**Who needs it and why**
- Small and medium machining shops want to measure parts beside the machine tool, not carry them to a measuring room.
- Product: a coordinate measuring machine for the shop floor, with powered axes and a touch probe. 200 a year.

**What it must do**
- Measuring range 355 × 514 × 353 mm (left-right, front-back, up).
- Carry workpieces up to 100 kg and probes up to 0.5 kg.
- Travel at 250 mm/s on every axis.
- Length error within 5 µm, tested to ISO 10360-2, from 16 to 30 °C.

**Where it stands**
- Chips, oil mist, draughts and floor vibration from nearby machines.
- One wall socket, 115 or 230 V, up to 350 W continuous. No compressed air.
- Two people move it without a forklift, through a doorway 1,000 mm wide and 2,100 mm high. The screen may come off for this.
- Mass up to 500 kg, without a workpiece.
- Work surface 700 to 900 mm above the floor.

**People close by**
- A stalled axis pushes with no more than 200 N.
- Moving down, the probe axis presses steadily with no more than 30 N.
- Emergency stop to ISO 13850. Measured positions survive a stop.

**What it must fit**
- Customers' clamps: M10 threads in the work surface.
- Probe heads with a 14 mm shank.
- A 15 inch touch screen with VESA 75 holes.
- An IEC C13 mains lead.

**Cost**
- Build cost up to €15,000, for a list price near €40,000. Tooling must pay back at 200 a year.

**How we make things**
- We have our own machining, sheet metal, welding, coating and assembly shops. Regular suppliers cover castings, forgings, mouldings, extrusions, stone, rubber, springs, gears and electronics.

**Design reasoning**

## What the numbers ask for

Each axis gets 5 mm beyond both ends of its range before it meets a rubber buffer: 365 × 524 × 363 mm between buffers. I aim for full speed in a quarter of a second, so 1 m/s².

The 200 N and 30 N limits decide the layout more than the speed does.

## Moving the probe, not the stone

| Choice | Option | At the brief's limits | Result |
|---|---|---|---|
| Front-back axis | Moving table | 224 kg of stone + 100 kg part at 1 m/s² = 324 N, over 200 N | out |
| | Portal sliding on the table | guides lie at chip height, and the legs move too | out |
| | Fixed posts, raised beams, light bridge | about 45 kg moves: 45 N | chosen |
| Guides | Air bearings | need compressed air | out |
| | Recirculating ball rails, size 15 | need only covers | chosen |
| Drive | Ball screw | goes on pushing if current control fails | out |
| | Smooth shaft with rolling-ring nut | slips at 150 N | chosen |
| Vertical axis | Motor drives the ram | up to 150 N downward, over 30 N | out |
| | Motor drives a counterweight, rope lifts the ram | only the ram's weight presses down | chosen |

The table is granite, 812 × 990 × 100 mm. At 150 mm thick it would add 112 kg and take the machine from 415 to 527 kg, over the limit. Its top stands at 800 mm.

Four posts with their pads lift the side beams 361 mm. The Y rails then lie 460 mm above the table, out of the chips.

## Standing on one corner, and on an uneven floor

- **Dampers:** four rubber mounts, rated 2,000 N each, carry the granite. With a 100 kg part right above one, and the bridge there too, it takes about 1,750 N (75 kg of the part, 104 kg of the rest). That is 350 N too much for the softer kind, rated 1,400 N. Stiffer rubber may let more floor vibration through, which has to be tested.
- **Castors:** rated for 400 kg, with wheels 40 mm wide and M16 stems. On an uneven floor two on a diagonal can carry everything. With part and bridge over one of them, it takes up to 208 + 100 + 45 / 2 = about 330 kg, 130 kg too much for a 200 kg castor.

## Keeping straight as the shop warms

Steel rails on aluminium beams would bow with temperature. Side beams, bridge girders and tower column are therefore steel tube, ground where the rails lie. Across the 670 mm between the Y rails, steel and granite differ by (12 − 7) × 10⁻⁶ × 670 mm = 3.4 µm per kelvin. Aluminium girders would give 10.7 µm.

- **Girders:** 100 × 59 mm after grinding, 5 mm wall, I = 746,000 mm⁴ with its rounded corners. With the tower's 200 N all on one girder at mid-span, sag is 200 × 510³ / (48 × 210,000 × 746,000) = 0.0035 mm.
- **Posts:** aluminium, with a 3 mm phenolic pad at each end against heat flow.
- **Scales:** optical, 0.1 µm, with temperature sensors for correction. The X and Y scales sit on aluminium drive channels, which are screwed tight near the motor and slide under disc springs further on.

## One drive, three times

Each axis uses the same module: 42 mm servo motor, 2:1 toothed belt and a 15 mm shaft with 7.5 mm lead.

- **Speed:** 4,000 / 60 × 20/40 × 7.5 = 250 mm/s.
- **Continuous force:** 2.4 A × 0.038 N m/A × 2 × 0.95, less 0.05 N m in the nut, gives 0.123 N m. Over the lead that is 103 N.
- **Peak force:** 3.4 A would give 164 N, but the nut slips at 150 N.
- **Need on Y, the heaviest axis:** an estimated 69 N with the rotating parts, plus up to 20 N for the shaft wipers.
- **Slip:** the nuts are set to 150 N, well above the 69 + 20 = 89 N that Y needs. At their full 260 N a stalled axis could push 60 N over the limit if current control failed. The setting has to be tested on each axis.

On X and Y a folded flexure joins nut and slide. It is stiff along the travel and soft across it, so shaft run-out stays out of the measurement.

The Y drive sits on the left beam only. With the tower at the far right, 45 N acts 464 mm from the shaft: 21 N m. The two master blocks, 230 mm apart, take it with 91 N each; they are rated at 11.4 kN.

## A ram that can't be driven into a hand

The ram is a 50 mm square aluminium tube of about 2.2 kg with its probe. A 1.5 mm rope runs over one sheave to a steel counterweight of about the same mass. If something holds the ram up, the rope goes slack. Motor encoder and scale then disagree, and the controller stops at 1 mm. The sheave's rim runs 1.2 mm from the ends of its slot, too close for the rope to jump off.

## Chips out, cables in

Folded covers slope at 60° over the side beams, with pleated bellows in the slope. Two more bellows close the bridge's top. Cables rise through the granite and the hollow rear posts; the screen's cable has its own duct behind the left front post. Energy chains with 28 mm bend radius feed bridge and carriage, and a coupling before each lets a chain be changed with its own cables.

Above the dampers there is no more than 24 V. The stop button's two contacts each open a relay in the drive supply, while the scales stay live.

## Pieces and processes at 200 a year

| Family | Material | Process | What it asks of the shape |
|---|---|---|---|
| Stand | mild steel S235 | sawn tube, folded channels, turned bosses, welded | spigots to locate the bosses |
| Cabinet | DC01 and galvanised steel, 1.5 mm | laser, fold | inside radius of one thickness, 4 mm at the lid's front edge |
| Way, bridge and tower covers | aluminium 5052, mostly 2 mm | laser, fold | straight bends |
| Beams, girders, column | S235 tube | saw, grind, drill | 0.5 mm stock on seats |
| Posts, ram, drive channels | aluminium 6063 | extrude, mill ends or seats | one section along the length |
| Saddles, carriage plate, crown, retainers | aluminium 6061 plate | mill | few set-ups |
| Hood | ABS, 3 mm | vacuum form, trim | 2° draft, large radii |
| End caps, stop pod | ABS | injection mould | 0.6° draft, mostly 3 mm walls |
| Cable clamps | PA12 | nylon powder printing | none |

The cost aim settles the hood: vacuum forming needs one open tool, while an injection mould for a 690 mm hood would hardly pay back at 200 a year. It also favours one drive module over three.

**Bought:** granite, rails and blocks, shafts with nuts, motors, scales, read heads, bellows, energy chains, castors, dampers, computer, 350 W supply, screen and probe.

## Building and servicing it

1. Weld and coat the stand; fit castors, dampers and electrics; close the cabinet.
2. Bolt the posts to the granite from below and lower it on the dampers.
3. Pin the beams, lay the Y rails and lower the assembled bridge on its blocks.
4. Fit the Y drive, then the tower, the X and Z drives, the ram and the rope.
5. Wire, fit the covers, stop button, screen and probe, test the stop circuit and each nut's slip at 150 N, and map the errors.

A hatch in the bridge's rear reaches the X motor and belt. The sheave's axle draws out by its end to change the rope. X and Y read heads slide out sideways with the drive in place.

## Check against the brief

| Target | Verdict |
|---|---|
| Range 355 × 514 × 353 mm | met, with 5 mm to each buffer |
| 250 mm/s | met, 250 mm/s |
| Workpiece 100 kg | met, over a corner too: right above a damper, with the bridge there as well, that damper takes about 1,750 N (75 kg of the part, 104 kg of the rest), rated 2,000 N |
| Probe 0.5 kg | met; about 3 N stays unbalanced and turns the shaft with 0.004 N m, held by the nut's friction of 0.05 N m |
| 5 µm, 16 to 30 °C | not shown: what mapping and temperature correction leave over has to be summed for the whole range, then tested to ISO 10360-2 |
| Chips, mist, draughts, vibration | ways covered, temperature sensors against draughts, granite on rubber, whose stiffness may let more floor vibration through; to be tested |
| Socket, 350 W, no air | one inlet and no air: met; 350 W not shown yet: drives and computer 10.6 A × 24 V = 254 W, under 280 W with fan and sensors, so the supply needs 280 / 350 = 80 % efficiency; I assume 88 %, which its data sheet must confirm, at 115 V too |
| Doorway 1,000 × 2,100 mm | met with the screen and its arm off: about 837 × 2,020 mm, and at most 937 mm wide at the floor, with the castors' brake pedals turned outward |
| Moved by two people | to be tested; on an uneven floor two castors on a diagonal can carry it all, 415 / 2 = 208 kg each, under their rated 400 kg |
| Mass 500 kg | met, estimated 415 kg |
| Work surface 700 to 900 mm | met, 800 mm |
| Stalled push 200 N | met by the nuts' setting, 150 N, even if current control fails; the setting is to be tested on each axis |
| Downward press 30 N | met, about 25 N with the heaviest probe |
| Emergency stop | two separate contacts and relays, scales stay live; to be tested, once the circuit's performance level is worked out; the yellow ground behind the button isn't in the model yet |
| M10, 14 mm shank, VESA 75, C13 lead | met: 15 M10 inserts, 14 mm bore in the ram's adapter, 15 inch screen on a VESA 75 plate, C14 inlet |
| €15,000 | not costed; served by the shared drive module, folded covers and formed hood; build cost and the payback of moulds and extrusion dies at 200 a year must be reckoned before release |

Three weak spots stay open. The one-sided Y drive twists the bridge as it speeds up; how far, and how soon it settles before a touch, has to be calculated. The vertical axis has no brake and relies on balance and friction. If the rope parts, the ram falls, so it needs a catch, which the model lacks. Large sheet blanks need their edges brushed by hand, which isn't costed either.

design.py (build123d, millimetres) builds the pieces and their assembly, and ends with product, the parts list, where each made piece names the folder of its shop programs. Its other words: bodies: what moves as one, the first standing still; joins: how the copies of a body hold; joints: a tree, each at 0 in the pose drawn; stops: copies that meet at the end of a range; couples: gears, screws, belts and cables; cables: drawn only; order: each copy with the way it comes from, and how far; show: about six seconds of the product at work; slings: cloth or cord fast to two bodies; carries: the load of its use; yearly: how many are made in a year; spec: the ratings, loads, sizes and flows of such a product; drives: what moves each axis; tools: tool points with their payload; unit: two parts of one bought reducer or screw. Part 1 of 6:

FILE: design.py
import math
from collections import defaultdict
from functools import cache

from build123d import *


# Axes: the ram's place as drawn, and what is left of each travel to either side
RAM_X, RAM_Y = -70, -89
MEASURING_RANGE = (355, 514, 353)
OVERTRAVEL = 5  # from each end of the measuring range to its buffer
X_TRAVEL, Y_TRAVEL, Z_TRAVEL = (length + 2 * OVERTRAVEL for length in MEASURING_RANGE)
TRAVELS = {"X": X_TRAVEL, "Y": Y_TRAVEL, "Z": Z_TRAVEL}
X_RANGE = (-X_TRAVEL / 2 - RAM_X, X_TRAVEL / 2 - RAM_X)
Y_RANGE = (-230 - OVERTRAVEL, Y_TRAVEL - 230 - OVERTRAVEL)
Z_RANGE = (-153 - OVERTRAVEL, Z_TRAVEL - 153 - OVERTRAVEL)

# Sheet: steel for the cabinet, aluminium for the covers; the inside bend radius is one thickness
PANEL_T, COVER_T, PLATE_T = 1.5, 2, 3

# Stand, about its own middle
STAND_Y = 16
RUNNER_X, RUNNER_W, RUNNER_H, RUNNER_TIP_H, RUNNER_TIP_R = 366, 66, 57, 19, 5
FOOT_Z, FOOT_REACH, ARM_Z, ARM_REACH = 158, 462, 675, 503
LEG_X, LEG_Y, LEG_W, LEG_D, TUBE_WALL, TUBE_R = 373, 291, 40, 60, 3, 5
LEG_L = ARM_Z - FOOT_Z - 2 * PLATE_T
LEG_MID = (ARM_Z + FOOT_Z) / 2
CROSS, CROSS_Y, CROSS_L = 40, 296, 2 * RUNNER_X - RUNNER_W
CROSS_SCREW_X = 250
FLOOR_Z, LID_Z, SHELF_Z = FOOT_Z + 6 + CROSS, ARM_Z - 6, 430
BOSS_D, BOSS_H, BOSS_SPIGOT = 36, 18, 24
DOUBLER_L, DOUBLER_T = 80, 6
CASTOR_Y, CASTOR_TRAIL, WHEEL_D, WHEEL_W, FORK_T = 364, 22, 100, 40, 4
CASTOR_H = FOOT_Z - BOSS_H
CASTOR_TURNS = [((1, -1), 24), ((1, 1), 110), ((-1, -1), -44), ((-1, 1), 60)]
DAMPER_Y, DAMPER_D, DAMPER_H, DAMPER_STUD = 395, 50, 28, 28  # the height is that under load

# Cabinet
CABINET_FRONT, CABINET_HALF, CABINET_REAR = -LEG_Y - LEG_D / 2, LEG_X - LEG_W / 2, 429
DECK_HALF = CROSS_L / 2 - 2
PACKING = 1  # shelf and front panel go in with this play a side, and washers take it up
INSET_HALF = CABINET_HALF - PACKING
HEADER_Y, HEADER_H = -436, 36
FRONT_BOTTOM, FRONT_TOP, FRONT_FLANGE = 174, 627, (222, 611)
FRONT_SCREW_IN, FRONT_SCREW_UP = 33, 155
SHELF_HALF, SHELF_SCREW_Y = 292, 278
DOOR_HALF, DOOR_Z, DOOR_H, DOOR_DEEP, DOOR_GAP = 303, 405.5, 389, 18, 3
HINGE_UP, HINGE_L, HINGE_D, HINGE_LEAF = 125, 60, 6, 20
VENT_L, VENT_W, VENT_PITCH, VENT_COUNT, VENT_Z = 117, 6, (142, 21.3), (4, 6), 294
LATCH_X, LATCH_Z, LATCH_D, LATCH_FLATS = 266, 403, 19, 16
SIDE_HALF, SIDE_EAR, SIDE_BOTTOM, SIDE_TOP, SIDE_EAR_Z = 259, 315, 172, 673, 606
SIDE_SCREW_Y, SIDE_SCREW_UP, GRIP_Z = 200, 38, 598
REAR_HALF, REAR_SCREW_X, REAR_SCREW_IN = 397, 280, 15
FAN_AT, FAN_PITCH, INLET_AT = (-150, 530), 105, (220, 290)
COMPUTER_AT, COMPUTER_SIZE, COMPUTER_PITCH = (-140, -60), (260, 220, 80), (280, 160)
COMPUTER_SOCKETS = {"monitor": -80, "usb": 20, "power": 90}
SUPPLY_AT, SUPPLY_SIZE, SUPPLY_PITCH = (200, 120), (115, 215, 30), (50, 150)
FLOOR_EARTHS = {"inlet": (280, 360, 180), "supply": (280, 325, 180), "rear": (280, 390, 0), "leg": (280, 255, 0), "right": (280, 190, 0), "left": (-280, -190, 180),
                "front": (-280, -240, 180), "door": (-220, -240, -90), "lid": (-280, 370, 180)}  # a screw for each earth lead, and the way its terminal points
EARTH_STUD_Z, STUD_FLANGE = 320, 1
GROMMET_D, HARNESS_HOLE, DUCT_HOLE, POD_HOLE, RAM_HOLE = 30, 24, 28, 14, 9

# Boards: outline, pitch of the four screws, and where each socket stands
BOARD_T, BOARD_LIFT, STANDOFF_L = 1.6, 6, 8
CONTROLLER_AT, CONTROLLER_SIZE, CONTROLLER_PITCH = (0, -110), (190, 120), (178, 108)
CONTROLLER_PROPS = [(18, 54), (12, -54)]  # two more screws beside the sockets
AMPLIFIER_X, AMPLIFIER_Y, AMPLIFIER_SIZE, AMPLIFIER_PITCH = {"Y": -90, "X": 0, "Z": 90}, 60, (80, 100), (70, 90)
JUNCTION_SIZE, JUNCTION_PITCH = (56, 104), (30, 94)
CONTROLLER_SOCKETS = {"supply": (-72, -48), "fan": (-50, -50), "table": (-32, -50), "Y heat": (-16, -50), "Y home": (2, -50), "part": (44, -50), "stop": (68, -50), "trunk": (82, 0), "usb": (24, -44),
                      "Y power": (-70, 49), "Y control": (-46, 50), "X power": (-20, 49), "X control": (4, 50), "Z power": (30, 49), "Z control": (54, 50)}
SOCKET_PEG_D, SOCKET_PEG_AT = 3, (3.2, 6.2)  # of the Mega-Fit socket for the supply
AMPLIFIER_SOCKETS = {"power": (-17, -42), "control": (14, -42), "motor": (0, 42)}
JUNCTION_SOCKETS = {"in": (-19, -20), "out": (-19, 20), "X head": (14, 36), "Y head": (14, 24), "Z head": (14, 12), "X home": (14, 1), "Z home": (14, -9),
                    "X heat": (7, -20), "Z heat": (20, -20), "ram heat": (7, -31), "probe": (20, -31)}

# Granite table and the part that lies on it
TABLE_W, TABLE_D, TABLE_T, TABLE_Z = 812, 990, 100, 800
INSERT_D, INSERT_L, INSERT_PITCH, INSERT_ROW, INSERT_FIRST = 16, 25, 152.4, 173, -432
INSERT_SUNK, INSERT_GLUE, INSERT_GROOVE = 0.3, 0.1, (14, 18, 1)
STONE_WASHER = (10.5, 30, 2.5)  # the posts' bolts are drawn to 25 N m, which presses the stone with 20 MPa
INSERTS = [(row * INSERT_ROW, INSERT_FIRST + (k + abs(row) / 2) * INSERT_PITCH) for row in (-1, 0, 1) for k in range(5)]
PART_AT, PART_TURN, PART_H = (-8, -72), 6, 72
PART_OUTLINE = [(-62, -62, 8), (20, -62, 8), (28, -54, 8), (55, -54, 3), (55, 62, 3), (-50, 62, 3), (-46, -20, 10), (-62, -34, 8)]
PART_BORE_AT, PART_BORE_D, PART_BORE_DEEP = (8, 14), 64, 30

# Posts, about the middle between front and rear post; x is measured outward
POST_X, POST_Y, POST_PITCH, POST_W, POST_D, POST_WALL, POST_R = 347, -8, 524, 100, 80, 6, 6
POST_L, PAD_T = 355, 3
POST_PLUG_ZS, POST_PLUG_HOLE, POST_PLUG_HEAD = (100, 300), 16, (20, 1.5)  # in the inner face, from the post's foot
POST_SCREWS, POST_PIN, POST_WAY = [(8, -27), (8, 27)], (39, 0), (-14, 0)
POST_YS = (POST_Y - POST_PITCH / 2, POST_Y + POST_PITCH / 2)
TABLE_WAY_X, WAY_D = 318, 26  # holes for the harness
FRAME_IN, FRAME_SCREW_X, FRAME_SCREW_ZS = 333, 370, (849, 1028)
FRAME_BOTTOM, FRAME_TOP, FRAME_WINDOW = 702, 1248, (790, 1176)
FRAME_PLAY = 0.8  # on each side of a post; a washer takes it up at each screw
FRAME_NEAR, FRAME_FAR = (POST_PITCH / 2 + s * (POST_D / 2 + FRAME_PLAY + COVER_T) for s in (-1, 1))
DUCT_X, DUCT_Y, DUCT_SCREW_X, DUCT_WAY_X = (297, 360), (-226, -159), 373, 334
DUCT_SCREW_YS, DUCT_FOOT = (-20, 16), 22
DUCT_MID = sum(DUCT_Y) / 2

# Side beams and their covers
HALF_WIDTH = 416.5
BEAM_X, BEAM_Y, BEAM_L, BEAM_W, BEAM_WALL, BEAM_R = 360, 60, 1274, 100, 5, 8
STOCK = 0.5  # what is ground or milled off a seat
BEAM_H, BEAM_FLOOR = BEAM_W - 2 * STOCK, BEAM_WALL - STOCK
BEAM_Z = TABLE_Z + POST_L + 2 * PAD_T
WAY_Z = BEAM_Z + BEAM_H
PLUG_L = 25.5
ROOF_H, ROOF_IN, SLOPE, ROOF_R = 140, 341, 60, 6  # heights from the beam's top
LIP_H, SILL_H, SILL_FOOT, COVER_FOOT = 121, 6, -33, -10
SILL_SCREW_H, SILL_SCREW_YS = -44, (-430, -145, 145, 430)
COVER_SCREW_Y, COVER_SCREW_H, COVER_BLOCK = 408, 8, (24, 22, 16)
STAY_Y, STAY_FOOT, STAY_TOP_X, STAY_PLAY, STAY_SCREWS = 570, 22, 30, 0.3, [(8, 14), (36, 14)]
CAP_L, CAP_WALL, CAP_REACH, CAP_SCREW_XS = 20, 3, 14, (365, 390)
CAP_LIP, CAP_LIP_HS, CAP_LIP_RAMP, CAP_RIB, CAP_RIB_REACH, CAP_RIB_HS = 1.8, (-22, 130), 4, 1.8, 15, (-2, 25, 50, 75, 100, 122)
DRAFT, SHUT_OFF, INSIDE_R, RIB_R = 0.6, 3, 1.5, 0.75  # of the mouldings: the lean of walls and of steps in the parting, the radius between walls and at a rib's root
POD_X, POD_Y, POD_Z, POD_WALL, POD_R = (252, 330), (-574, -434), (1078, 1225), 3, 20
POD_PLAY, POD_LEDGE, POD_EAR_H, POD_EAR_T, POD_EAR_L = 0.5, 7, 38, 3.5, 44  # the ledge clears the sill's screws
BUTTON_Y, BUTTON_Z, POD_SCREW_YS, POD_SCREW_Z = -462, 1122, (-422, -400), 1186
PART_SOCKET_Y, PART_SOCKET_HOLE = -530, 10.2
POD_FLANGE_X, POD_FLANGE_SCREWS = 349, [(340, -558), (340, -450)]
PLEAT_H, PLEAT_T, PLEAT_OPEN, BELLOWS_END = 12, 0.4, 19, 1.5
Y_BELLOWS_W, Y_BELLOWS_SUNK, X_BELLOWS_PROUD = 148, 3, 3
TRACK_T, TRACK_PLAY, TRACK_FLANGE, TRACK_LAP = 1, 0.4, 15, 15  # the strips in which the Y bellows run
TRACK_HALF, TRACK_BACK = BEAM_L / 2 - CAP_REACH - 30, Y_BELLOWS_SUNK + PLEAT_H + TRACK_PLAY  # they end where a spanner passes to the caps' nuts

# Monitor
BRACKET_OUTLINE, BRACKET_T, BRACKET_SPIGOT = [(82, -63, 16), (84, 50, 16), (-52, 50, 6), (-52, 2, 10), (8, -63, 16)], 20, 24
ARM_FOOT, ARM_SCREW_PITCH, BRACKET_SCREW_XS = (-20, 34), 44, (12, 32)
BRACKET_WAY, BRACKET_WAY_D = (-16, 5), 25  # passes the monitor's plug of 20 x 12
MONITOR_AT, MONITOR_TURN, MONITOR_TILT = (-486, -702, 1374), 36, -7
MONITOR_W, MONITOR_H, MONITOR_T, MONITOR_OFF, VESA = 360, 290, 48, 34, 75
TILT_STOPS = (-20, 0)
SCREEN_W, SCREEN_H, SCREEN_UP = 304, 228, 9

# Profile rails of size 15; a slide's plate lies on the blocks
RAIL_W, RAIL_PITCH, RAIL_SINK, BLOCK_H, BLOCK_W, BLOCK_L, BLOCK_PITCH = 15, 60, 5.3, 28, 34, 61.4, 26
SLIDE_T, BLOCK_SINK = 12, 4.5
SLIDE_TOP = BLOCK_H + SLIDE_T
Y_RAIL_X, Y_MASTER_L, Y_SUPPORT_L, Y_BLOCK_HALF = 335, 830, 600, 115
X_MASTER_Y, X_SUPPORT_Y, X_MASTER_L, X_SUPPORT_L, X_BLOCK_HALF = 102, -68, 560, 440, 62
SHOULDER_W, SHOULDER_H, RAIL_PIN_IN, RAIL_PIN_D, BOLT_WAY = 4, 3, 50, 4, 18
STOP_W, STOP_H, STOP_SCREW_HALF = 30, 44, 9
BUFFER_D, BUFFER_L, BUFFER_H, BUFFER_STUD = 20, 20, 34, 18  # it takes the bridge at full speed in 9 mm, with 700 N
STOP_BACK, STOP_SCREW_AT = BUFFER_L + STOP_W, STOP_W / 2

# Drive module: z runs along the shaft from the motor's end, x toward the slide, y up from the seat
CHANNEL_BACK, CHANNEL_H, CHANNEL_WALL, CHANNEL_FOOT, CHANNEL_ROOF = -27, 63, 5, 19, 44
CHANNEL_L = {"X": 480, "Y": 640, "Z": 500}
CHANNEL_PORTS, CHANNEL_SCREW_X, CHANNEL_WEB_SCREW_Y = [(-22.5, 4.5), (-22.5, 58.5), (22.5, 58.5)], 12, 46
CHANNEL_SCREWS = {"X": (105, 135, 330, 455), "Y": (110, 140, 380, 610), "Z": (15, 45, 490)}  # two are tight; the aluminium slides on its steel seat under the others
DISC_SPRING, DISC_FREE, DISC_SET = (4.2, 8, 0.4), 0.6, 0.45  # under each of those others
SHAFT_D, SHAFT_Y, SHAFT_LEAD, RAIL_TO_SHAFT = 15, 31, 7.5, 48
NUT_W, NUT_L, NUT_SCREWS, NUT_FIRST = 40, 50, [(-3, -14), (-3, 14)], {"X": 40, "Y": 40, "Z": 85}
HOME_L, HOME_GAP, HOME_BEFORE = 30, 1, 8  # the switch trips so far before the end: Y in front, X on the left, Z with the ram up
HOME_AT = {axis: NUT_FIRST[axis] + travel + NUT_L / 2 - HOME_BEFORE for axis, travel in TRAVELS.items()}
WIPER_D, WIPER_T, WIPER_GRIP = 26, 5, 0.2
RETAINER_T, RETAINER_H, BEARING = 10, 114, (10, 26, 8)
CAP_RING_D, CAP_RING_PCD, BEARING_PROUD = 44, 35, 0.2  # the fixed bearing stands proud, so that its cap clamps it
FIXED_BEARING_Z = -RETAINER_T - BEARING_PROUD
TAIL_SEAT, TAIL_WAY, TAIL_SHIM = 8.5, 20, (18, 25, 0.5)
WAVE_WASHER, WAVE_HIGH, WAVE_COUNT = (21.4, 25.6, 0.3), 1.4, 2  # nested, they press both bearings with 80 N, so the shaft has no end play
WAVE_Z = TAIL_SEAT - TAIL_SHIM[2] - WAVE_HIGH - (WAVE_COUNT - 1) * WAVE_WASHER[2]
BELT_PITCH, BELT_TEETH, BELT_W, MOTOR_TEETH, SHAFT_TEETH, BELT_SPAN = 2, 90, 6, 20, 40, 59.66
PULLEY_Z, PULLEY_L, PULLEY_HUB_L, BELT_LAND = -32, 16, 7, 0.254  # GT2
SHAFT_SEAT, MOTOR_SHAFT, FLAT = 8, 5, 0.5
PULLEYS = {SHAFT_TEETH: (SHAFT_SEAT, 18, 28, 4), MOTOR_TEETH: (MOTOR_SHAFT, 16, 16, 3)}  # bore, hub, flange, set screw
MOTOR_W, MOTOR_L, MOTOR_PITCH, MOTOR_PILOT, MOTOR_SLIDE, MOTOR_NOSE, MOTOR_FLAT = 42, 85, 31, 22, 3, 24, 15
MOTOR_Y = SHAFT_Y + BELT_SPAN
MOTOR_RPM = 4000
FLEXURE_SCREWS, FLEXURE_NECK, FLEXURE_LIFT = [(50, -48), (50, -64)], (36, 41), 2
SCALE_X, SCALE_W, SCALE_T, SCALE_MARGIN, SCALE_PAD = 36, 8, 0.5, 10, 12
HEAD_H, HEAD_W, HEAD_GAP, HEAD_PITCH, HEAD_BEHIND, SHIM_T = 13.2, 14, 0.8, 44, 62, 0.5
HEAD_FIXINGS = [(24, -27), (40, -27)]  # of the head's plate, clear of the channel's roof
CABLE_D, LOOP_R, LOOP_OFF, CLAMP_SIZE, CLAMP_SCREW = 6, 28, 42, (10, 38, 9), 14  # the rolling loops of cable
CLAMP_SQUEEZE = 0.6
CHAIN_SIZE, CHAIN_ROOM, CHAIN_PITCH, CHAIN_LINKS, CHAIN_END, CHAIN_FLOOR = (27, 15), (20, 11), 20, {"Y": 20, "X": 16}, 7, 2
COUPLING_AT, COUPLING_SIZE = -55, (50, 38, 30)  # from the chain's fixed end

# Bridge: y from the ram's axis, z from the side beams' top
SADDLE_X, SADDLE_Y = (255, 354), (-143, 177)
SADDLE_MID = sum(SADDLE_Y) / 2
Y_RAIL_Y = RAM_Y + SADDLE_MID + sum(Y_RANGE) / 2
Y_NUT_Y, BELLOWS_SCREW_XS = 85, (304, 316)
GIRDER_L, GIRDER_W, GIRDER_TUBE_H, GIRDER_RAIL = 630, 100, 60, 25
GIRDER_H = GIRDER_TUBE_H - 2 * STOCK
GIRDER_YS = (SADDLE_Y[0] + GIRDER_W / 2, SADDLE_Y[1] - GIRDER_W / 2)
GIRDER_SCREW_X, GIRDER_SCREW_Y, GIRDER_PIN = 292, 28, (270, 22)
GIRDER_TOP = SLIDE_TOP + GIRDER_H
JUNCTION_X = 284
PAN_Z, PAN_SCREW_Z, PAN_SCREW_XS = 13, 60, (-220, 0, 220)
PAN_SLOT = (466, 68)  # leaves 25 for a finger at each end of the ram's travel
BRIDGE_X, BRIDGE_FRONT, BRIDGE_REAR = (-395, HALF_WIDTH), -170, SADDLE_Y[1] + 2 * COVER_T
BRIDGE_FOOT, BRIDGE_EAVE, BRIDGE_TOP, BRIDGE_RIDGE = 89, 184, 249, 122
BRIDGE_SLOPE = math.degrees(math.atan2(BRIDGE_TOP - BRIDGE_EAVE, BRIDGE_RIDGE - BRIDGE_FRONT))
BRIDGE_SCREW_Y, BRIDGE_SCREW_Z, BRIDGE_GAP = -157, 84, 4
WINDOW_X, WINDOW_FROM, WINDOW_W, WINDOW_LIP = (-348, 316), 36, 250, 18  # up the slope from the eave
HATCH_HALF, HATCH_Z, HATCH_LAP, HATCH_SCREW_ZS = 280, (102, 232), (18, 11), (117, 217)  # the opening behind the X drive

# Carriage and tower: from the ram's axis and the carriage plate's top
CARRIAGE_Z = WAY_Z + GIRDER_TOP + SLIDE_TOP
CARRIAGE_HALF, CARRIAGE_Y, TONGUE_HALF, TONGUE_Y, X_STOP_Y = 100, (-45, 121), 60, -95, -78
X_LOOP_Y, CHEEK_SCREW_YS = -119, (-25, 60)
RAM_W, RAM_WALL, RAM_BOTTOM, RAM_TOP, ADAPTER_T, ADAPTER_L = 50, 4, -310, 337, 4, 26
Z_BLOCK_ZS, RAM_WAY_Z = (197, 315), 260
ANCHOR_SIZE, ANCHOR_Z, ANCHOR_SCREW_HALF = (22, 28, 16), Z_BLOCK_ZS[1], 6
STRIKER_SIZE, STRIKER_SCREW_HALF, NOTCH_D, NOTCH_AT = (15, 32, 12), 12, 20, (-30, RAM_TOP - 6)
RAM_SHOULDER = (-BLOCK_W / 2 - SHOULDER_W, -BLOCK_W / 2)
COLUMN_W, COLUMN_L, COLUMN_PORT, COLUMN_PLUG_T, COLUMN_PLUG_GAP = 50, 562, 12, 8, 0.4
COLUMN_FRONT = RAM_W / 2 + BLOCK_H
COLUMN_Y = COLUMN_FRONT + COLUMN_W / 2 - STOCK
Z_DRIVE_Y, Z_DRIVE_Z = 40, 524
WEIGHT_SIZE, WEIGHT_FRONT, WEIGHT_PLATE_T, WEIGHT_SCREWS = (45, 60, 76), -25, 6, [(-8, -16), (20, 16)]
WEIGHT_Z = BUFFER_L + WEIGHT_SIZE[2] / 2 + Z_RANGE[1]
WEIGHT_NUT_Z = Z_DRIVE_Z - NUT_FIRST["Z"] + Z_RANGE[0] - WEIGHT_Z  # the nut stands so far above the weight's middle
ROPE_X, ROPE_D, SHEAVE_Z, SHEAVE_W, SHEAVE_BEARING, SHEAVE_SPACER, SHEAVE_SLOT = -50, 1.5, 574, 9, (8, 22, 7), 3, 13.4  # bearing and spacers have play in the slot
SHEAVE_PRESS, SHEAVE_RIM, ROPE_KEEP, AXLE_SCREW_Y = 0.01, 2, 1.2, 14  # the rim runs too close to the crown for a slack rope to jump
GUIDE_W, GUIDE_L, GUIDE_PIN, ROLLER, ROLLER_UP, ROLLER_SPACER = 12, COLUMN_L - 1, 5, (5, 16, 5), 24, 3
GUIDE_Y = WEIGHT_FRONT - ROLLER_SPACER - GUIDE_W / 2
CROWN_T, CROWN_FRONT, CROWN_BUFFER = 20, -20, (15, 0)
WEIGHT_BUFFER = (-46, 22)  # one under the weight and one over it: they take the drive's thrust as the ram meets its own stops
BUFFER_POST_L = COLUMN_L - BUFFER_L - (WEIGHT_Z - Z_RANGE[0] + WEIGHT_SIZE[2] / 2)
SCALE_POST_X, SCALE_POST_W, SCALE_POST_L, Z_HEAD_Z = 70, 20, 240, 165
RAM_SENSOR, RAM_CLIP, POST_CLIP, LEAD_LOOP_Z = (-18, 40), (20, 232), (SCALE_POST_X + 7, 222), 84  # (x, z) on the front of ram and post
CLIP_D, CLIP_T, CLIP_W, CLIP_SCREW = 6, 1.2, 10, 11
HANGER_X = RAM_W / 2 + SCALE_T + HEAD_GAP + HEAD_H
PILLAR_L, PILLARS, JUNCTION_Z = 60, [(x, z) for x in (-12, 12) for z in (140, 380, 525)], 250
TERMINAL_L = 22
PROBE_L, PROBE_D, PROBE_RING, STYLUS_L, SHANK_D = 96, 30, 22, 25, 14

# Hood: corners are (y, z, radius)
HOOD_WALL, HOOD_DRAFT, HOOD_R, HOOD_REAR = 3, 2, 29, 167
NOSE_Y, NOSE_Z, NOSE_R = -207, 45, 113
HOOD_FRONT = [(NOSE_Y, -100), (NOSE_Y, 80, 70), (-131, 148, 70), (-113, 598, 42), (-20, 612, 300), (260, 623)]
HOOD_TRIM = [(-174, -100), (-174, 70, 50), (3, 145, 70), (52, 545, 45), (260, 585)]
HOOD_SCREWS, HOOD_TOP_SCREW_Y = [(-14, 150), (19, 385)], 138
FASCIA_T, FASCIA_HALF, FASCIA_Z, FASCIA_END = 1, (76, 63), 42, 110
TOWER_REAR, TOWER_TOP, TOWER_LIFT = COLUMN_Y + COLUMN_W / 2 + PILLAR_L + COVER_T, 584, 8
TOWER_FLANGE = 24

# Screws: pitch, clearance hole (ISO 273), and head diameter, head height and key size
PITCH = {3: 0.5, 4: 0.7, 5: 0.8, 6: 1, 8: 1.25, 10: 1.5, 16: 2}
CLEAR = {3: 3.4, 4: 4.5, 5: 5.5, 6: 6.6, 10: 11}
CAP_HEAD = {3: (5.5, 3, 2.5), 4: (7, 4, 3), 5: (8.5, 5, 4), 6: (10, 6, 5), 10: (16, 10, 8)}
BUTTON_HEAD = {3: (5.7, 1.65, 2), 4: (7.6, 2.2, 2.5), 5: (9.5, 2.75, 3), 6: (10.5, 3.3, 4)}
RIVET_NUTS = {4: (6, 8.7, 4.5), 5: (7, 9.8, 5.5)}  # hole, length as set, and thread
CLINCH_HOLE, STANDOFF_HOLE, LEAD_IN = 5.4, 4.2, 0.5
PRESS = 0.02  # a dowel's tight hole is so much under size

RIGHT, LEFT, BACK, FRONT, UP, DOWN = (1, 0, 0), (-1, 0, 0), (0, 1, 0), (0, -1, 0), (0, 0, 1), (0, 0, -1)
BOTH = (-1, 1)
CUT, KEEP = Mode.SUBTRACT, Mode.INTERSECT


# ---------------------------------------------------------------- features

def tan(degrees):
    return math.tan(math.radians(degrees))


def facing(point, way):
    """A place at point whose z axis points that way."""
    return Location(Plane(point, z_dir=way))


def corners(width, depth, x=0, y=0):
    return [(x + i * width / 2, y + j * depth / 2) for i in BOTH for j in BOTH]


def on_z(points, z):
    return [(x, y, z) for x, y in points]


def outline(points):
    """A sketch through corners (u, v) or (u, v, radius)."""
    if sum(a[0] * b[1] - a[1] * b[0] for a, b in zip(points, [*points[1:], points[0]])) < 0:
        points = points[::-1]
    with BuildSketch() as sketch:
        Polygon(*[p[:2] for p in points], align=None)
        for p in points:
            if p[2:] and p[2]:
                fillet(sketch.vertices().sort_by_distance((*p[:2], 0))[0], p[2])
    return sketch.sketch


def rectangle(u0, u1, v0, v1, r=0):
    return outline([(u0, v0, r), (u1, v0, r), (u1, v1, r), (u0, v1, r)])


def beside(points, gap):
    """The corners of a line that runs gap to the left of the given one; their radii follow."""
    ways = [(Vector(*b[:2]) - Vector(*a[:2])).normalized() for a, b in zip(points, points[1:])]
    moved = []
    for p, a, b in zip(points, [ways[0], *ways], [*ways, ways[-1]]):
        shift = Vector(-a.Y - b.Y, a.X + b.X) * (gap / (1 + a.dot(b)))
        moved.append((p[0] + shift.X, p[1] + shift.Y, p[2] - gap * math.copysign(1, a.cross(b).Z) if p[2:] and p[2] else 0))
    return moved


def folded(points, t):
    """The section of a folded sheet: its metal lies left of the points, and a third number is an inside radius other than t."""
    face = [points[0]]
    for a, p, b in zip(points, points[1:], points[2:]):
        turns_left = (p[0] - a[0]) * (b[1] - p[1]) > (p[1] - a[1]) * (b[0] - p[0])
        face.append((*p[:2], (p[2] if p[2:] else t) + t * turns_left))
    face.append(points[-1])
    return outline(face + beside(face, t)[::-1])


def prism(sketch, axis, start, end, mode=Mode.ADD):
    """Extrudes a sketch in (y, z), (x, z) or (x, y) along the axis x, y or z."""
    plane, way = {"x": (Plane.YZ.offset(start), RIGHT), "y": (Plane.XZ.offset(-start), BACK), "z": (Plane.XY.offset(start), UP)}[axis]
    extrude(plane * sketch, amount=end - start, dir=way, mode=mode)


def drafted(sketch, axis, start, end, mode=Mode.ADD):
    """A prism that narrows by DRAFT from its start."""
    plane, way = {"y": (Plane.XZ.offset(-start), BACK), "z": (Plane.XY.offset(start), UP)}[axis]
    add(Solid.extrude_taper(Face((plane * sketch).face().outer_wire()), Vector(way) * (end - start), DRAFT, flip_inner=False), mode=mode)


def block(x0, x1, y0, y1, z0, z1, mode=Mode.ADD):
    with Locations(((x0 + x1) / 2, (y0 + y1) / 2, (z0 + z1) / 2)):
        Box(abs(x1 - x0), abs(y1 - y0), abs(z1 - z0), mode=mode)


def pegs(points, way, d, length, mode=Mode.ADD):
    with Locations(*[facing(p, way) for p in points]):
        Cylinder(d / 2, length, align=(Align.CENTER, Align.CENTER, Align.MIN), mode=mode)


def holes(points, way, d, depth):
    """Holes in a face that looks that way."""
    pegs(points, -Vector(way), d, depth, CUT)


def countersinks(points, way, d, mouth):
    with Locations(*[facing(p, way) for p in points]):
        Cone(d / 2, mouth / 2, (mouth - d) / 2, align=(Align.CENTER, Align.CENTER, Align.MAX), mode=CUT)


def seats(points, way, d, depth):
    """Reamed or bored holes, H7, with a lead-in."""
    holes(points, way, d, depth)
    countersinks(points, way, d, d + 2 * LEAD_IN)


def rivet_holes(points, way, d, depth):
    """Holes for rivet nuts, countersunk so that the small heads lie flush."""
    hole = RIVET_NUTS[d][0]
    holes(points, way, hole, depth)
    countersinks(points, way, hole, hole + 2 * LEAD_IN)


def blind_threads(points, way, d, depth):
    """Tapped holes whose core runs on for three pitches."""
    holes(points, way, d, depth)
    holes(points, way, round(d - PITCH[d], 1), depth + 3 * PITCH[d])


def tray(half_x, y0, y1, t, left=0, right=0, front=0, rear=0):
    """A sheet on z = 0 with flanges of these heights turned up."""
    zone = 2 * t
    across = [(-half_x, left)] * bool(left) + [(-half_x, 0), (half_x, 0)] + [(half_x, right)] * bool(right)
    along = [(y0, front)] * bool(front) + [(y0, 0), (y1, 0)] + [(y1, rear)] * bool(rear)
    prism(folded(across, t), "y", y0 + zone * bool(front), y1 - zone * bool(rear))
    prism(folded(along, t), "x", zone * bool(left) - half_x, half_x - zone * bool(right))


def turned(profile):
    """Revolves corners (radius, z) about the z axis."""
    revolve(Plane.XZ * outline(profile), Axis.Z)


def slope_x(height, under=0):
    """How far out the side cover's slope lies at a height above the beam, or a face that far under it."""
    return ROOF_IN - (ROOF_H - height) / tan(SLOPE) + under / math.sin(math.radians(SLOPE))


def bridge_z(y):
    """The height of the bridge cover's slope above the carriage plate."""
    return WAY_Z + BRIDGE_EAVE + (y - BRIDGE_FRONT) * tan(BRIDGE_SLOPE) - CARRIAGE_Z


def rail_holes(length):
    count = int((length - 12) // RAIL_PITCH) + 1
    return [(k - (count - 1) / 2) * RAIL_PITCH for k in range(count)]


def rail_pins(length):
    """Two dowels that a master rail's side is pushed against, from the rail's middle."""
    return [(s * (length / 2 - RAIL_PIN_IN), (RAIL_W + RAIL_PIN_D) / 2) for s in BOTH]


def section_of_tube(w, d, wall, r):
    with BuildSketch() as section:
        RectangleRounded(w, d, r)
        RectangleRounded(w - 2 * wall, d - 2 * wall, max(r - wall, 1), mode=CUT)
    return section.sketch


# ---------------------------------------------------------------- stand: a welded steel frame

def runner_edge(reach):
    return [(LEG_Y + LEG_D / 2 + 1, RUNNER_H), (reach - PLATE_T, RUNNER_TIP_H, RUNNER_TIP_R), (reach - PLATE_T, 0)]


def runner(reach, boss_y):
    half, edge = RUNNER_W / 2, runner_edge(reach)
    with BuildPart() as channel:
        prism(folded([(-half, RUNNER_H), (-half, 0), (half, 0), (half, RUNNER_H)], PLATE_T), "y", -reach, reach)
        prism(outline(edge + [(-p[0], *p[1:]) for p in edge[::-1]]), "x", -half, half, KEEP)
        holes([(0, s * boss_y, 0) for s in BOTH], DOWN, BOSS_SPIGOT + 0.3, PLATE_T)
        rivet_holes([(half, s * SIDE_SCREW_Y, SIDE_SCREW_UP) for s in BOTH], RIGHT, 4, PLATE_T)
    return channel.part


def runner_cap(reach):
    with BuildPart() as cap:
        prism(folded(runner_edge(reach), PLATE_T), "x", -RUNNER_W / 2, RUNNER_W / 2)
    return cap.part


@cache
def make_foot_runner():
    return runner(FOOT_REACH, CASTOR_Y)


@cache
def make_arm_runner():
    return runner(ARM_REACH, DAMPER_Y)


@cache
def make_foot_cap():
    return runner_cap(FOOT_REACH)


@cache
def make_arm_cap():
    return runner_cap(ARM_REACH)


@cache
def make_leg():
    with BuildPart() as leg:
        prism(section_of_tube(LEG_W, LEG_D, TUBE_WALL, TUBE_R), "z", -LEG_L / 2, LEG_L / 2)
        rivet_holes([(-LEG_W / 2, LEG_D / 2 - FRONT_SCREW_IN, s * FRONT_SCREW_UP) for s in BOTH] + [(-LEG_W / 2, SHELF_SCREW_Y - LEG_Y, 0)], LEFT, 5, TUBE_WALL)
    return leg.part


@cache
def make_cross_tube():
    with BuildPart() as tube:
        prism(section_of_tube(CROSS, CROSS, TUBE_WALL, TUBE_R), "x", -CROSS_L / 2, CROSS_L / 2)
        rivet_holes([(s * CROSS_SCREW_X, 0, CROSS / 2) for s in BOTH], UP, 5, TUBE_WALL)
    return tube.part


def boss(thread, spigot):
    r, s, c = BOSS_D / 2, BOSS_SPIGOT / 2, LEAD_IN
    with BuildPart() as socket:
        turned([(0, -BOSS_H), (r - c, -BOSS_H), (r, c - BOSS_H), (r, 0), (s, 0), (s, spigot - c), (s - c, spigot), (0, spigot)])
        holes([(0, 0, spigot)], UP, thread, BOSS_H + spigot)
    return socket.part


@cache
def make_castor_boss():
    return boss(16, PLATE_T + DOUBLER_T)


@cache
def make_damper_boss():
    return boss(10, PLATE_T)


@cache
def make_castor_doubler():  # welded to the boss and into both corners of the runner, it takes the wheel's moment
    half = RUNNER_W / 2 - 2 * PLATE_T
    with BuildPart() as doubler:
        prism(rectangle(-half, half, -DOUBLER_L / 2, DOUBLER_L / 2, 3), "z", 0, DOUBLER_T)
        holes([(0, 0, 0)], DOWN, BOSS_SPIGOT + 0.3, DOUBLER_T)
    return doubler.part


# ---------------------------------------------------------------- cabinet

DECK_SCREWS = corners(2 * CROSS_SCREW_X, 2 * CROSS_Y)
CONTROLLER_SCREWS = corners(*CONTROLLER_PITCH) + CONTROLLER_PROPS
BOARD_SCREWS = [(CONTROLLER_AT[0] + x, CONTROLLER_AT[1] + y) for x, y in CONTROLLER_SCREWS] + [p for x in AMPLIFIER_X.values() for p in corners(*AMPLIFIER_PITCH, x, AMPLIFIER_Y)]
TABLE_WAYS = [(s * TABLE_WAY_X, POST_YS[1]) for s in BOTH] + [(-TABLE_WAY_X, DUCT_MID)]
LID_WAYS = [(math.copysign(DECK_HALF - GROMMET_D, x), y - STAND_Y) for x, y in TABLE_WAYS]
EARTH_SCREWS = [at[:2] for at in FLOOR_EARTHS.values()]
REAR_SCREW_ZS = (FLOOR_Z + REAR_SCREW_IN, LID_Z + PANEL_T - REAR_SCREW_IN)


@cache
def make_floor():
    rear = CABINET_REAR - PANEL_T
    with BuildPart() as floor:
        tray(DECK_HALF, -CROSS_Y - CROSS / 2, rear, PANEL_T, left=15, right=15, rear=26)
        holes(on_z(DECK_SCREWS, 0), DOWN, CLEAR[5], PANEL_T)
        holes(on_z(corners(*COMPUTER_PITCH, *COMPUTER_AT) + EARTH_SCREWS, 0), DOWN, CLINCH_HOLE, PANEL_T)
        holes(on_z(corners(*SUPPLY_PITCH, *SUPPLY_AT), 0), DOWN, CLEAR[4], PANEL_T)
        holes([(s * REAR_SCREW_X, rear, REAR_SCREW_IN) for s in BOTH], BACK, CLINCH_HOLE, PANEL_T)
    return floor.part


@cache
def make_shelf():  # drawn upside down
    with BuildPart() as shelf:
        tray(INSET_HALF, -SHELF_HALF, SHELF_HALF, PANEL_T, left=25, right=25, front=15, rear=15)
        holes([(-x, y, 0) for x, y in BOARD_SCREWS], DOWN, STANDOFF_HOLE, PANEL_T)
        for s in BOTH:
            holes([(s * INSET_HALF, j * SHELF_SCREW_Y, SHELF_Z - LEG_MID) for j in BOTH], (s, 0, 0), CLEAR[5], PANEL_T)
    return shelf.part


@cache
def make_lid():
    """Closes the cabinet under the granite; its front edge is the white header above the door."""
    rear, low = CABINET_REAR - PANEL_T, PANEL_T - HEADER_H
    with BuildPart() as lid:
        prism(folded([(rear, PANEL_T - 26), (rear, PANEL_T), (HEADER_Y, PANEL_T, 4), (HEADER_Y, low, 4), (HEADER_Y + 18, low)], PANEL_T), "x", -DECK_HALF, DECK_HALF)
        holes(on_z(DECK_SCREWS, 0), DOWN, CLEAR[5], PANEL_T)
        holes(on_z(LID_WAYS, 0), DOWN, GROMMET_D, PANEL_T)
        holes([(s * REAR_SCREW_X, rear, PANEL_T - REAR_SCREW_IN) for s in BOTH], BACK, CLINCH_HOLE, PANEL_T)
    return lid.part


def hinge_notches():
    for s in BOTH:
        block(-DOOR_HALF - HINGE_D / 2 - 0.5, -DOOR_HALF + HINGE_D / 2 + 0.5, 0, PANEL_T, s * HINGE_UP - HINGE_L / 2 - 1, s * HINGE_UP + HINGE_L / 2 + 1, CUT)


@cache
def make_front_panel():
    """About the door's middle; the jamb's lip is the door's stop and the latch's keeper."""
    jamb, opening, (low, high) = DOOR_HALF + DOOR_GAP, DOOR_H / 2 + DOOR_GAP, (z - DOOR_Z for z in FRONT_FLANGE)
    screws = [LEG_MID - DOOR_Z + s * FRONT_SCREW_UP for s in BOTH]
    with BuildPart() as panel:
        prism(folded([(-INSET_HALF, 45), (-INSET_HALF, 0), (INSET_HALF, 0), (INSET_HALF, 45)], PANEL_T), "z", low, high)
        block(-DECK_HALF, DECK_HALF, 0, PANEL_T, FRONT_BOTTOM - DOOR_Z, FRONT_TOP - DOOR_Z)
        block(-CABINET_HALF, CABINET_HALF, 14, 45, screws[0] + 25, screws[1] - 25, CUT)
        block(-DOOR_HALF - DOOR_GAP / 2, jamb + 2 * PANEL_T, 0, PANEL_T, -opening, opening, CUT)
        prism(folded([(jamb - 14, DOOR_DEEP), (jamb, DOOR_DEEP), (jamb, 0), (jamb + 6, 0)], PANEL_T), "z", 4 - opening, opening - 4)
        hinge_notches()
        for s in BOTH:
            holes([(s * INSET_HALF, FRONT_SCREW_IN, z) for z in screws], (s, 0, 0), CLEAR[5], PANEL_T)
    return panel.part


@cache
def make_door():
    top, zone = DOOR_H / 2, 2 * PANEL_T
    with BuildPart() as door:
        prism(folded([(DOOR_GAP / 2 - DOOR_HALF, 0), (DOOR_HALF, 0), (DOOR_HALF, DOOR_DEEP)], PANEL_T), "z", zone - top, top - zone)
        prism(folded([(DOOR_DEEP, top), (0, top), (0, -top), (DOOR_DEEP, -top)], PANEL_T), "x", DOOR_GAP / 2 - DOOR_HALF, DOOR_HALF - zone)
        with BuildSketch(Plane.XZ):
            with Locations((LATCH_X, LATCH_Z - DOOR_Z)):  # the flats keep the latch's body from turning
                Circle(LATCH_D / 2 + 0.15)
                Rectangle(LATCH_FLATS + 0.3, 2 * LATCH_D, mode=KEEP)
            with Locations((0, VENT_Z - DOOR_Z)), GridLocations(*VENT_PITCH, *VENT_COUNT):
                SlotOverall(VENT_L, VENT_W)
        extrude(amount=-PANEL_T, mode=CUT)
        hinge_notches()
    return door.part


@cache
def make_side_panel():
    """Its outer face lies on x = 0, its lower edge on z = 0."""
    top, ear, flat = SIDE_TOP - SIDE_BOTTOM, SIDE_EAR_Z - SIDE_BOTTOM, SIDE_HALF - 2 * PANEL_T
    edge = [(flat, 0, 3), (flat, ear, 1), (SIDE_EAR - 15, ear + 4), (SIDE_EAR, ear + 20), (SIDE_EAR, top, 4)]
    with BuildPart() as panel:
        prism(outline(edge + [(-p[0], *p[1:]) for p in edge[::-1]]), "x", -PANEL_T, 0)
        prism(folded([(-14, -SIDE_HALF), (0, -SIDE_HALF), (0, SIDE_HALF), (-14, SIDE_HALF)], PANEL_T), "z", FRONT_FLANGE[0] - SIDE_BOTTOM, ear - 4)
        holes([(0, s * SIDE_SCREW_Y, z - SIDE_BOTTOM) for s in BOTH for z in (FOOT_Z + SIDE_SCREW_UP, ARM_Z - SIDE_SCREW_UP)], RIGHT, CLEAR[4], PANEL_T)
        with BuildSketch(Plane.YZ):
            with Locations((0, GRIP_Z - SIDE_BOTTOM)):
                SlotOverall(80, 20)
        extrude(amount=-PANEL_T, mode=CUT)
    return panel.part


@cache
def make_rear_cover():
    """Its outer face lies on y = 0; z from the middle of the legs."""
    deep, near, far = CABINET_REAR + CABINET_FRONT - 2, 194, 216
    with BuildPart() as cover:
        prism(folded([(REAR_HALF, -deep), (REAR_HALF, 0), (-REAR_HALF, 0), (-REAR_HALF, -deep)], PANEL_T), "z", -far, far)
        prism(outline([(0, -far), (0, far), (-8, far), (-deep, near), (-deep, -near), (-8, -far)]), "x", -REAR_HALF, REAR_HALF, KEEP)
        block(-DECK_HALF, DECK_HALF, -PANEL_T, 0, 0, LID_Z - LEG_MID)
        holes([(s * REAR_SCREW_X, 0, z - LEG_MID) for s in BOTH for z in REAR_SCREW_ZS], BACK, CLEAR[4], PANEL_T)
        with BuildSketch(Plane.XZ):  # fan and mains inlet
            with Locations((FAN_AT[0], FAN_AT[1] - LEG_MID)):
                Circle(57)
                with GridLocations(FAN_PITCH, FAN_PITCH, 2, 2):
                    Circle(CLEAR[4] / 2)
            with Locations((INLET_AT[0], INLET_AT[1] - LEG_MID)):
                RectangleRounded(27.5, 47.5, 1)
        extrude(amount=PANEL_T, mode=CUT)
    return cover.part


def board(size, screws, pegs=()):
    with BuildPart() as bare:
        with BuildSketch():
            RectangleRounded(*size, 2)
            with Locations(*screws):
                Circle(1.6, mode=CUT)
        extrude(amount=BOARD_T)
        if pegs:
            holes(on_z(pegs, 0), DOWN, SOCKET_PEG_D, BOARD_T)
    return bare.part


@cache
def make_controller_board():
    (x, y), (aside, half) = CONTROLLER_SOCKETS["supply"], SOCKET_PEG_AT
    return board(CONTROLLER_SIZE, CONTROLLER_SCREWS, [(x + aside, y + s * half) for s in BOTH])


@cache
def make_amplifier_board():
    return board(AMPLIFIER_SIZE, corners(*AMPLIFIER_PITCH))


@cache
def make_junction_board():
    return board(JUNCTION_SIZE, corners(*JUNCTION_PITCH))


# ---------------------------------------------------------------- table, posts and side beams

@cache
def make_table_insert():
    """M10 for clamps and fixtures; the groove keys the epoxy."""
    r, c, (near, far, deep) = INSERT_D / 2 - INSERT_GLUE, LEAD_IN, INSERT_GROOVE
    with BuildPart() as insert:
        turned([(0, 0), (r - c, 0), (r, -c), (r, -near), (r - deep, -near), (r - deep, -far), (r, -far), (r, c - INSERT_L), (r - c, -INSERT_L), (0, -INSERT_L)])
        holes([(0, 0, 0)], UP, 10, INSERT_L)
    return insert.part


def post_section():
    x, y, (sx, sy), px = POST_W / 2 - POST_WALL, POST_D / 2 - POST_WALL, POST_SCREWS[1], POST_PIN[0]
    half = [(px - 8, 8, 5), (x, 8, 3), (x, y, 3), (sx + 10, y, 3), (sx + 10, sy - 10, 7), (sx - 10, sy - 10, 7), (sx - 10, y, 3), (-x, y, 3)]
    with BuildSketch() as section:
        RectangleRounded(POST_W, POST_D, POST_R)
        add(outline(half + [(u, -v, r) for u, v, r in half[::-1]]), mode=CUT)
    return section.sketch


@cache
def make_post():
    with BuildPart() as post:
        prism(post_section(), "z", 0, POST_L)
        for z, way in ((0, DOWN), (POST_L, UP)):
            blind_threads(on_z(POST_SCREWS, z), way, 10, 30)
            seats([(*POST_PIN, z)], way, 8 - PRESS * (way == UP), 14)
        for s in BOTH:
            holes([(FRAME_SCREW_X - POST_X, s * POST_D / 2, z - TABLE_Z - PAD_T) for z in FRAME_SCREW_ZS], (0, s, 0), 4, POST_WALL + 2)
        holes([(-POST_W / 2, 0, z) for z in POST_PLUG_ZS], LEFT, POST_PLUG_HOLE, POST_WALL)
    return post.part


@cache
def make_isolator_pad():  # breaks the heat path at each end of a post
    with BuildPart() as pad:
        with BuildSketch():
            RectangleRounded(POST_W, POST_D, POST_R)
            with Locations(*POST_SCREWS):
                Circle(CLEAR[10] / 2, mode=CUT)
            with Locations(POST_PIN):
                Circle(4.25, mode=CUT)
            with Locations((POST_WAY[0] - 6, 0)):
                SlotOverall(WAY_D + 16, WAY_D, mode=CUT)
        extrude(amount=PAD_T)
    return pad.part


Y_STOP_YS = (RAM_Y + SADDLE_Y[0] + Y_RANGE[0] - STOP_BACK, RAM_Y + SADDLE_Y[1] + Y_RANGE[1] + STOP_BACK)
Y_DRIVE_Y = RAM_Y + Y_NUT_Y + Y_RANGE[1] + NUT_FIRST["Y"]
Y_SHAFT_X = Y_RAIL_X + RAIL_TO_SHAFT
Y_LOOP_X = SADDLE_X[1] - 14 + LOOP_OFF
Y_LOOP_FIXED, X_LOOP_FIXED = Y_RAIL_Y - 10, 10
Y_HARNESS_AT = {-1: (375, 420), 1: (Y_LOOP_X, Y_LOOP_FIXED - 150)}  # where the cables leave each beam
CAP_SCREW_Y = BEAM_L / 2 - 16
COVER_BLOCK_X = HALF_WIDTH - COVER_T - COVER_BLOCK[0] + 7
POD_WAY = (-500, 1186)

def beam(side):
    """A side beam from the middle of its underside; side is 1 on the right. Places are (distance out, y)."""
    def at(points, z):
        return [(side * (x - BEAM_X), y - BEAM_Y, z) for x, y in points]

    bolts = [(POST_X + x, y0 + y) for y0 in POST_YS for x, y in POST_SCREWS]
    tapped = [(Y_RAIL_X, Y_RAIL_Y + y) for y in rail_holes(Y_SUPPORT_L if side > 0 else Y_MASTER_L)]
    tapped += [(x, BEAM_Y + s * CAP_SCREW_Y) for x in CAP_SCREW_XS for s in BOTH]
    tapped += [(COVER_BLOCK_X, BEAM_Y + s * COVER_SCREW_Y + j * 6) for s in BOTH for j in BOTH]
    tapped += [(BEAM_X + x, BEAM_Y + side * (s * STAY_Y + y)) for s in BOTH for x, y in STAY_SCREWS]
    inward, inner = (-side, 0, 0), BEAM_X - BEAM_W / 2
    with BuildPart() as tube:
        prism(Pos(0, BEAM_H / 2) * section_of_tube(BEAM_W, BEAM_W, BEAM_WALL, BEAM_R), "y", -BEAM_L / 2, BEAM_L / 2)
        block(-BEAM_W, BEAM_W, -BEAM_L, BEAM_L, 0, BEAM_H, KEEP)
        holes(at(bolts, 0), DOWN, CLEAR[10], BEAM_WALL)
        holes(at(bolts, BEAM_H), UP, BOLT_WAY, BEAM_WALL)  # the bolts pass here
        seats(at([(POST_X + POST_PIN[0], POST_YS[0])], 0), DOWN, 8, BEAM_WALL)  # one dowel only: at the rear post the bolts have play
        holes(at([(POST_X + POST_WAY[0], POST_YS[1])], 0), DOWN, HARNESS_HOLE, BEAM_WALL)
        holes(at([Y_HARNESS_AT[side]], BEAM_H), UP, HARNESS_HOLE, BEAM_WALL)
        holes(at([(inner, BEAM_Y + y) for y in SILL_SCREW_YS], BEAM_H + SILL_SCREW_H), inward, 4, BEAM_WALL)
        if side > 0:
            tapped += [(Y_LOOP_X + s * CLAMP_SCREW, Y_LOOP_FIXED + y) for s in BOTH for y in (0, COUPLING_AT)]
            holes(at([(inner, y) for y in POD_SCREW_YS], POD_SCREW_Z - BEAM_Z), inward, 4, BEAM_WALL)
            holes(at(POD_FLANGE_SCREWS, 0), DOWN, 4, BEAM_WALL)
            holes(at([(inner, POD_WAY[0])], POD_WAY[1] - BEAM_Z), inward, POD_HOLE, BEAM_WALL)
        else:
            tapped += [(Y_SHAFT_X - CHANNEL_SCREW_X, Y_DRIVE_Y - s) for s in CHANNEL_SCREWS["Y"]]
            tapped += [(Y_RAIL_X + j * STOP_SCREW_HALF, y - s * STOP_SCREW_AT) for y, s in zip(Y_STOP_YS, BOTH) for j in BOTH]
            holes(at([(Y_RAIL_X + beside_rail, Y_RAIL_Y + along) for along, beside_rail in rail_pins(Y_MASTER_L)], BEAM_H), UP, RAIL_PIN_D - PRESS, BEAM_WALL)
            holes(at([(DUCT_WAY_X, DUCT_MID)], 0), DOWN, DUCT_HOLE, BEAM_WALL)
            holes(at([(DUCT_SCREW_X, DUCT_MID + y) for y in DUCT_SCREW_YS], 0), DOWN, 4, BEAM_WALL)
            holes(at([(BEAM_X - x, BEAM_Y - BEAM_L / 2 + BRACKET_SPIGOT / 2) for x in BRACKET_SCREW_XS], 0), DOWN, CLEAR[6], BEAM_WALL)
        holes(at(tapped, BEAM_H), UP, 4, BEAM_WALL)
    return tube.part


@cache
def make_left_beam():
    return beam(-1)


@cache
def make_right_beam():
    return beam(1)


@cache
def make_side_frame():
    """The white shell round two posts: outer face on x = 0, z from the table's top."""
    deep, zone, top = FRAME_IN - HALF_WIDTH, 2 * COVER_T, BEAM_Z - TABLE_Z - 2
    near, far = FRAME_NEAR, FRAME_FAR
    with BuildPart() as frame:
        block(-COVER_T, 0, zone - far, far - zone, FRAME_BOTTOM - TABLE_Z, FRAME_TOP - TABLE_Z)
        block(-COVER_T, 0, -near - zone, near + zone, FRAME_WINDOW[0] - TABLE_Z, FRAME_WINDOW[1] - TABLE_Z, CUT)
        prism(folded([(deep, -far), (0, -far), (0, zone - far + 1)], COVER_T), "z", FRAME_BOTTOM - TABLE_Z, top)
        prism(folded([(0, far - zone - 1), (0, far), (deep, far)], COVER_T), "z", FRAME_BOTTOM - TABLE_Z, top)
        block(deep, TABLE_W / 2 + 0.5 - HALF_WIDTH, -far, far, FRAME_BOTTOM - TABLE_Z, 1, CUT)
        prism(folded([(0, -near - zone - 1), (0, -near), (deep, -near)], COVER_T), "z", 1, top)
        prism(folded([(deep, near), (0, near), (0, near + zone + 1)], COVER_T), "z", 1, top)
        for s in BOTH:
            holes([(FRAME_SCREW_X - HALF_WIDTH, s * near, z - TABLE_Z) for z in FRAME_SCREW_ZS], (0, -s, 0), CLEAR[4], COVER_T)
    return frame.part


@cache
def make_cable_duct():
    """Hides the monitor's cable behind the left front post; from its outer face, on the table. Its feet are screwed to table and beam."""
    wide, half, high = DUCT_X[1] - DUCT_X[0], (DUCT_Y[1] - DUCT_Y[0]) / 2, BEAM_Z - TABLE_Z
    with BuildPart() as duct:
        prism(folded([(wide, -half), (wide, half), (0, half), (0, -half)], COVER_T), "z", 2 * COVER_T, high - 2 * COVER_T)
        prism(folded([(-DUCT_FOOT, 0), (COVER_T, 0), (COVER_T, high), (-DUCT_FOOT, high)], COVER_T), "y", -half, half - 2 * COVER_T - 2)
        holes([(DUCT_X[1] - DUCT_SCREW_X, y, z) for y in DUCT_SCREW_YS for z in (COVER_T, high)], UP, CLEAR[4], COVER_T)
    return duct.part


@cache
def make_way_cover():
    """This and the next pieces: x from the beam's middle, z from its top."""
    out = HALF_WIDTH - BEAM_X
    with BuildPart() as cover:
        prism(folded([(out, COVER_FOOT), (out, ROOF_H, ROOF_R), (ROOF_IN - BEAM_X, ROOF_H, ROOF_R), (slope_x(LIP_H) - BEAM_X, LIP_H)], COVER_T), "y", -BEAM_L / 2, BEAM_L / 2)
        holes([(out, s * COVER_SCREW_Y, COVER_SCREW_H) for s in BOTH], RIGHT, CLEAR[4], COVER_T)
    return cover.part


SILL_NAIL = (slope_x(-16) - BEAM_X, -16)  # a screw through the sill into each end cap
SLOPE_WAY = (-math.sin(math.radians(SLOPE)), 0, math.cos(math.radians(SLOPE)))


@cache
def make_way_sill():
    inner = -BEAM_W / 2
    with BuildPart() as sill:
        prism(folded([(slope_x(SILL_H) - BEAM_X, SILL_H), (slope_x(SILL_FOOT) - BEAM_X, SILL_FOOT), (inner - COVER_T, SILL_FOOT), (inner - COVER_T, SILL_SCREW_H - 8)], COVER_T), "y", -BEAM_L / 2, BEAM_L / 2)
        holes([(inner, y, SILL_SCREW_H) for y in SILL_SCREW_YS], RIGHT, CLEAR[4], COVER_T)
        holes([(SILL_NAIL[0], s * (BEAM_L / 2 - CAP_REACH / 2), SILL_NAIL[1]) for s in BOTH], SLOPE_WAY, CLEAR[4], COVER_T)
    return sill.part


CAP_RIM = [(HALF_WIDTH - BEAM_X, 0), (HALF_WIDTH - BEAM_X, ROOF_H, ROOF_R + COVER_T), (ROOF_IN - BEAM_X, ROOF_H, ROOF_R + COVER_T), (slope_x(SILL_FOOT) - BEAM_X, SILL_FOOT, 4),
           (-BEAM_W / 2 - 0.5, SILL_FOOT), (-BEAM_W / 2 - 0.5, 0, INSIDE_R)]


def under_slope(height, along, under):
    """(x, z) of a point that far up the slope from a height on it, and that far under it."""
    return slope_x(height) - BEAM_X + along * SLOPE_WAY[2] - under * SLOPE_WAY[0], height - along * SLOPE_WAY[0] - under * SLOPE_WAY[2]


def behind_bellows(along, under=TRACK_BACK):
    """The same, from the middle of the Y bellows' width."""
    return under_slope((SILL_H + LIP_H) / 2, along, under)


@cache
def make_lower_track():  # spot welded behind the sill: the bellows stand on its ledge and lean on its back
    ledge = -Y_BELLOWS_W / 2 - TRACK_PLAY
    with BuildPart() as track:
        prism(folded([behind_bellows(ledge + TRACK_LAP), behind_bellows(ledge), behind_bellows(ledge, COVER_T), behind_bellows(ledge - TRACK_FLANGE, COVER_T)], TRACK_T), "y", -TRACK_HALF, TRACK_HALF)
    return track.part


@cache
def make_upper_track():  # spot welded under the way cover's roof: the bellows' upper edge lies on it
    roof = ROOF_H - COVER_T
    knee = slope_x(roof, TRACK_BACK) - BEAM_X
    with BuildPart() as track:
        prism(folded([(knee + TRACK_FLANGE, roof), (knee, roof), behind_bellows(Y_BELLOWS_W / 2 - TRACK_LAP)], TRACK_T), "y", -TRACK_HALF, TRACK_HALF)
    return track.part


@cache
def make_cover_stay():  # stands on the beam and backs the way cover against a push
    out, top = HALF_WIDTH - COVER_T - STAY_PLAY - BEAM_X, ROOF_H - COVER_T - STAY_PLAY
    with BuildPart() as stay:
        prism(folded([(0, top), (0, 0), (STAY_FOOT, 0)], PLATE_T), "x", 0, out)
        prism(outline([(0, 0), (out, 0), (out, top, ROOF_R + 2), (STAY_TOP_X, top, 3), (0, STAY_FOOT)]), "y", 0, STAY_FOOT, KEEP)
        holes(on_z(STAY_SCREWS, 0), DOWN, CLEAR[4], PLATE_T)
    return stay.part


def cap_outside(way):
    with BuildPart() as outside:
        drafted(outline(CAP_RIM), "y", 0, way * CAP_L)
        chamfer(outside.faces().sort_by(Axis.Y)[min(-way, 0)].edges(), 1.5)
    return outside.part


def cap_room(way):
    """The hollow of an end cap; the sloping wall thickens under the lip."""
    (low, high), under = CAP_LIP_HS, COVER_T + CAP_LIP
    rim = [(x, z, max(r, INSIDE_R + 0.2)) for x, z, r in beside([(0, 0), *CAP_RIM, (0, 0)], CAP_WALL)[1:-1]]
    pad = [(*under_slope(*at), 2) for at in ((high, CAP_LIP_RAMP, CAP_WALL), (high, 0, under), (low, 0, under), (low, -CAP_LIP_RAMP, CAP_WALL))]
    with BuildPart() as room:
        drafted(outline(rim[:3] + pad + rim[3:]), "y", 0, way * (CAP_L - CAP_WALL))
        fillet(room.faces().sort_by(Axis.Y)[min(-way, 0)].edges(), INSIDE_R)
    return room.part
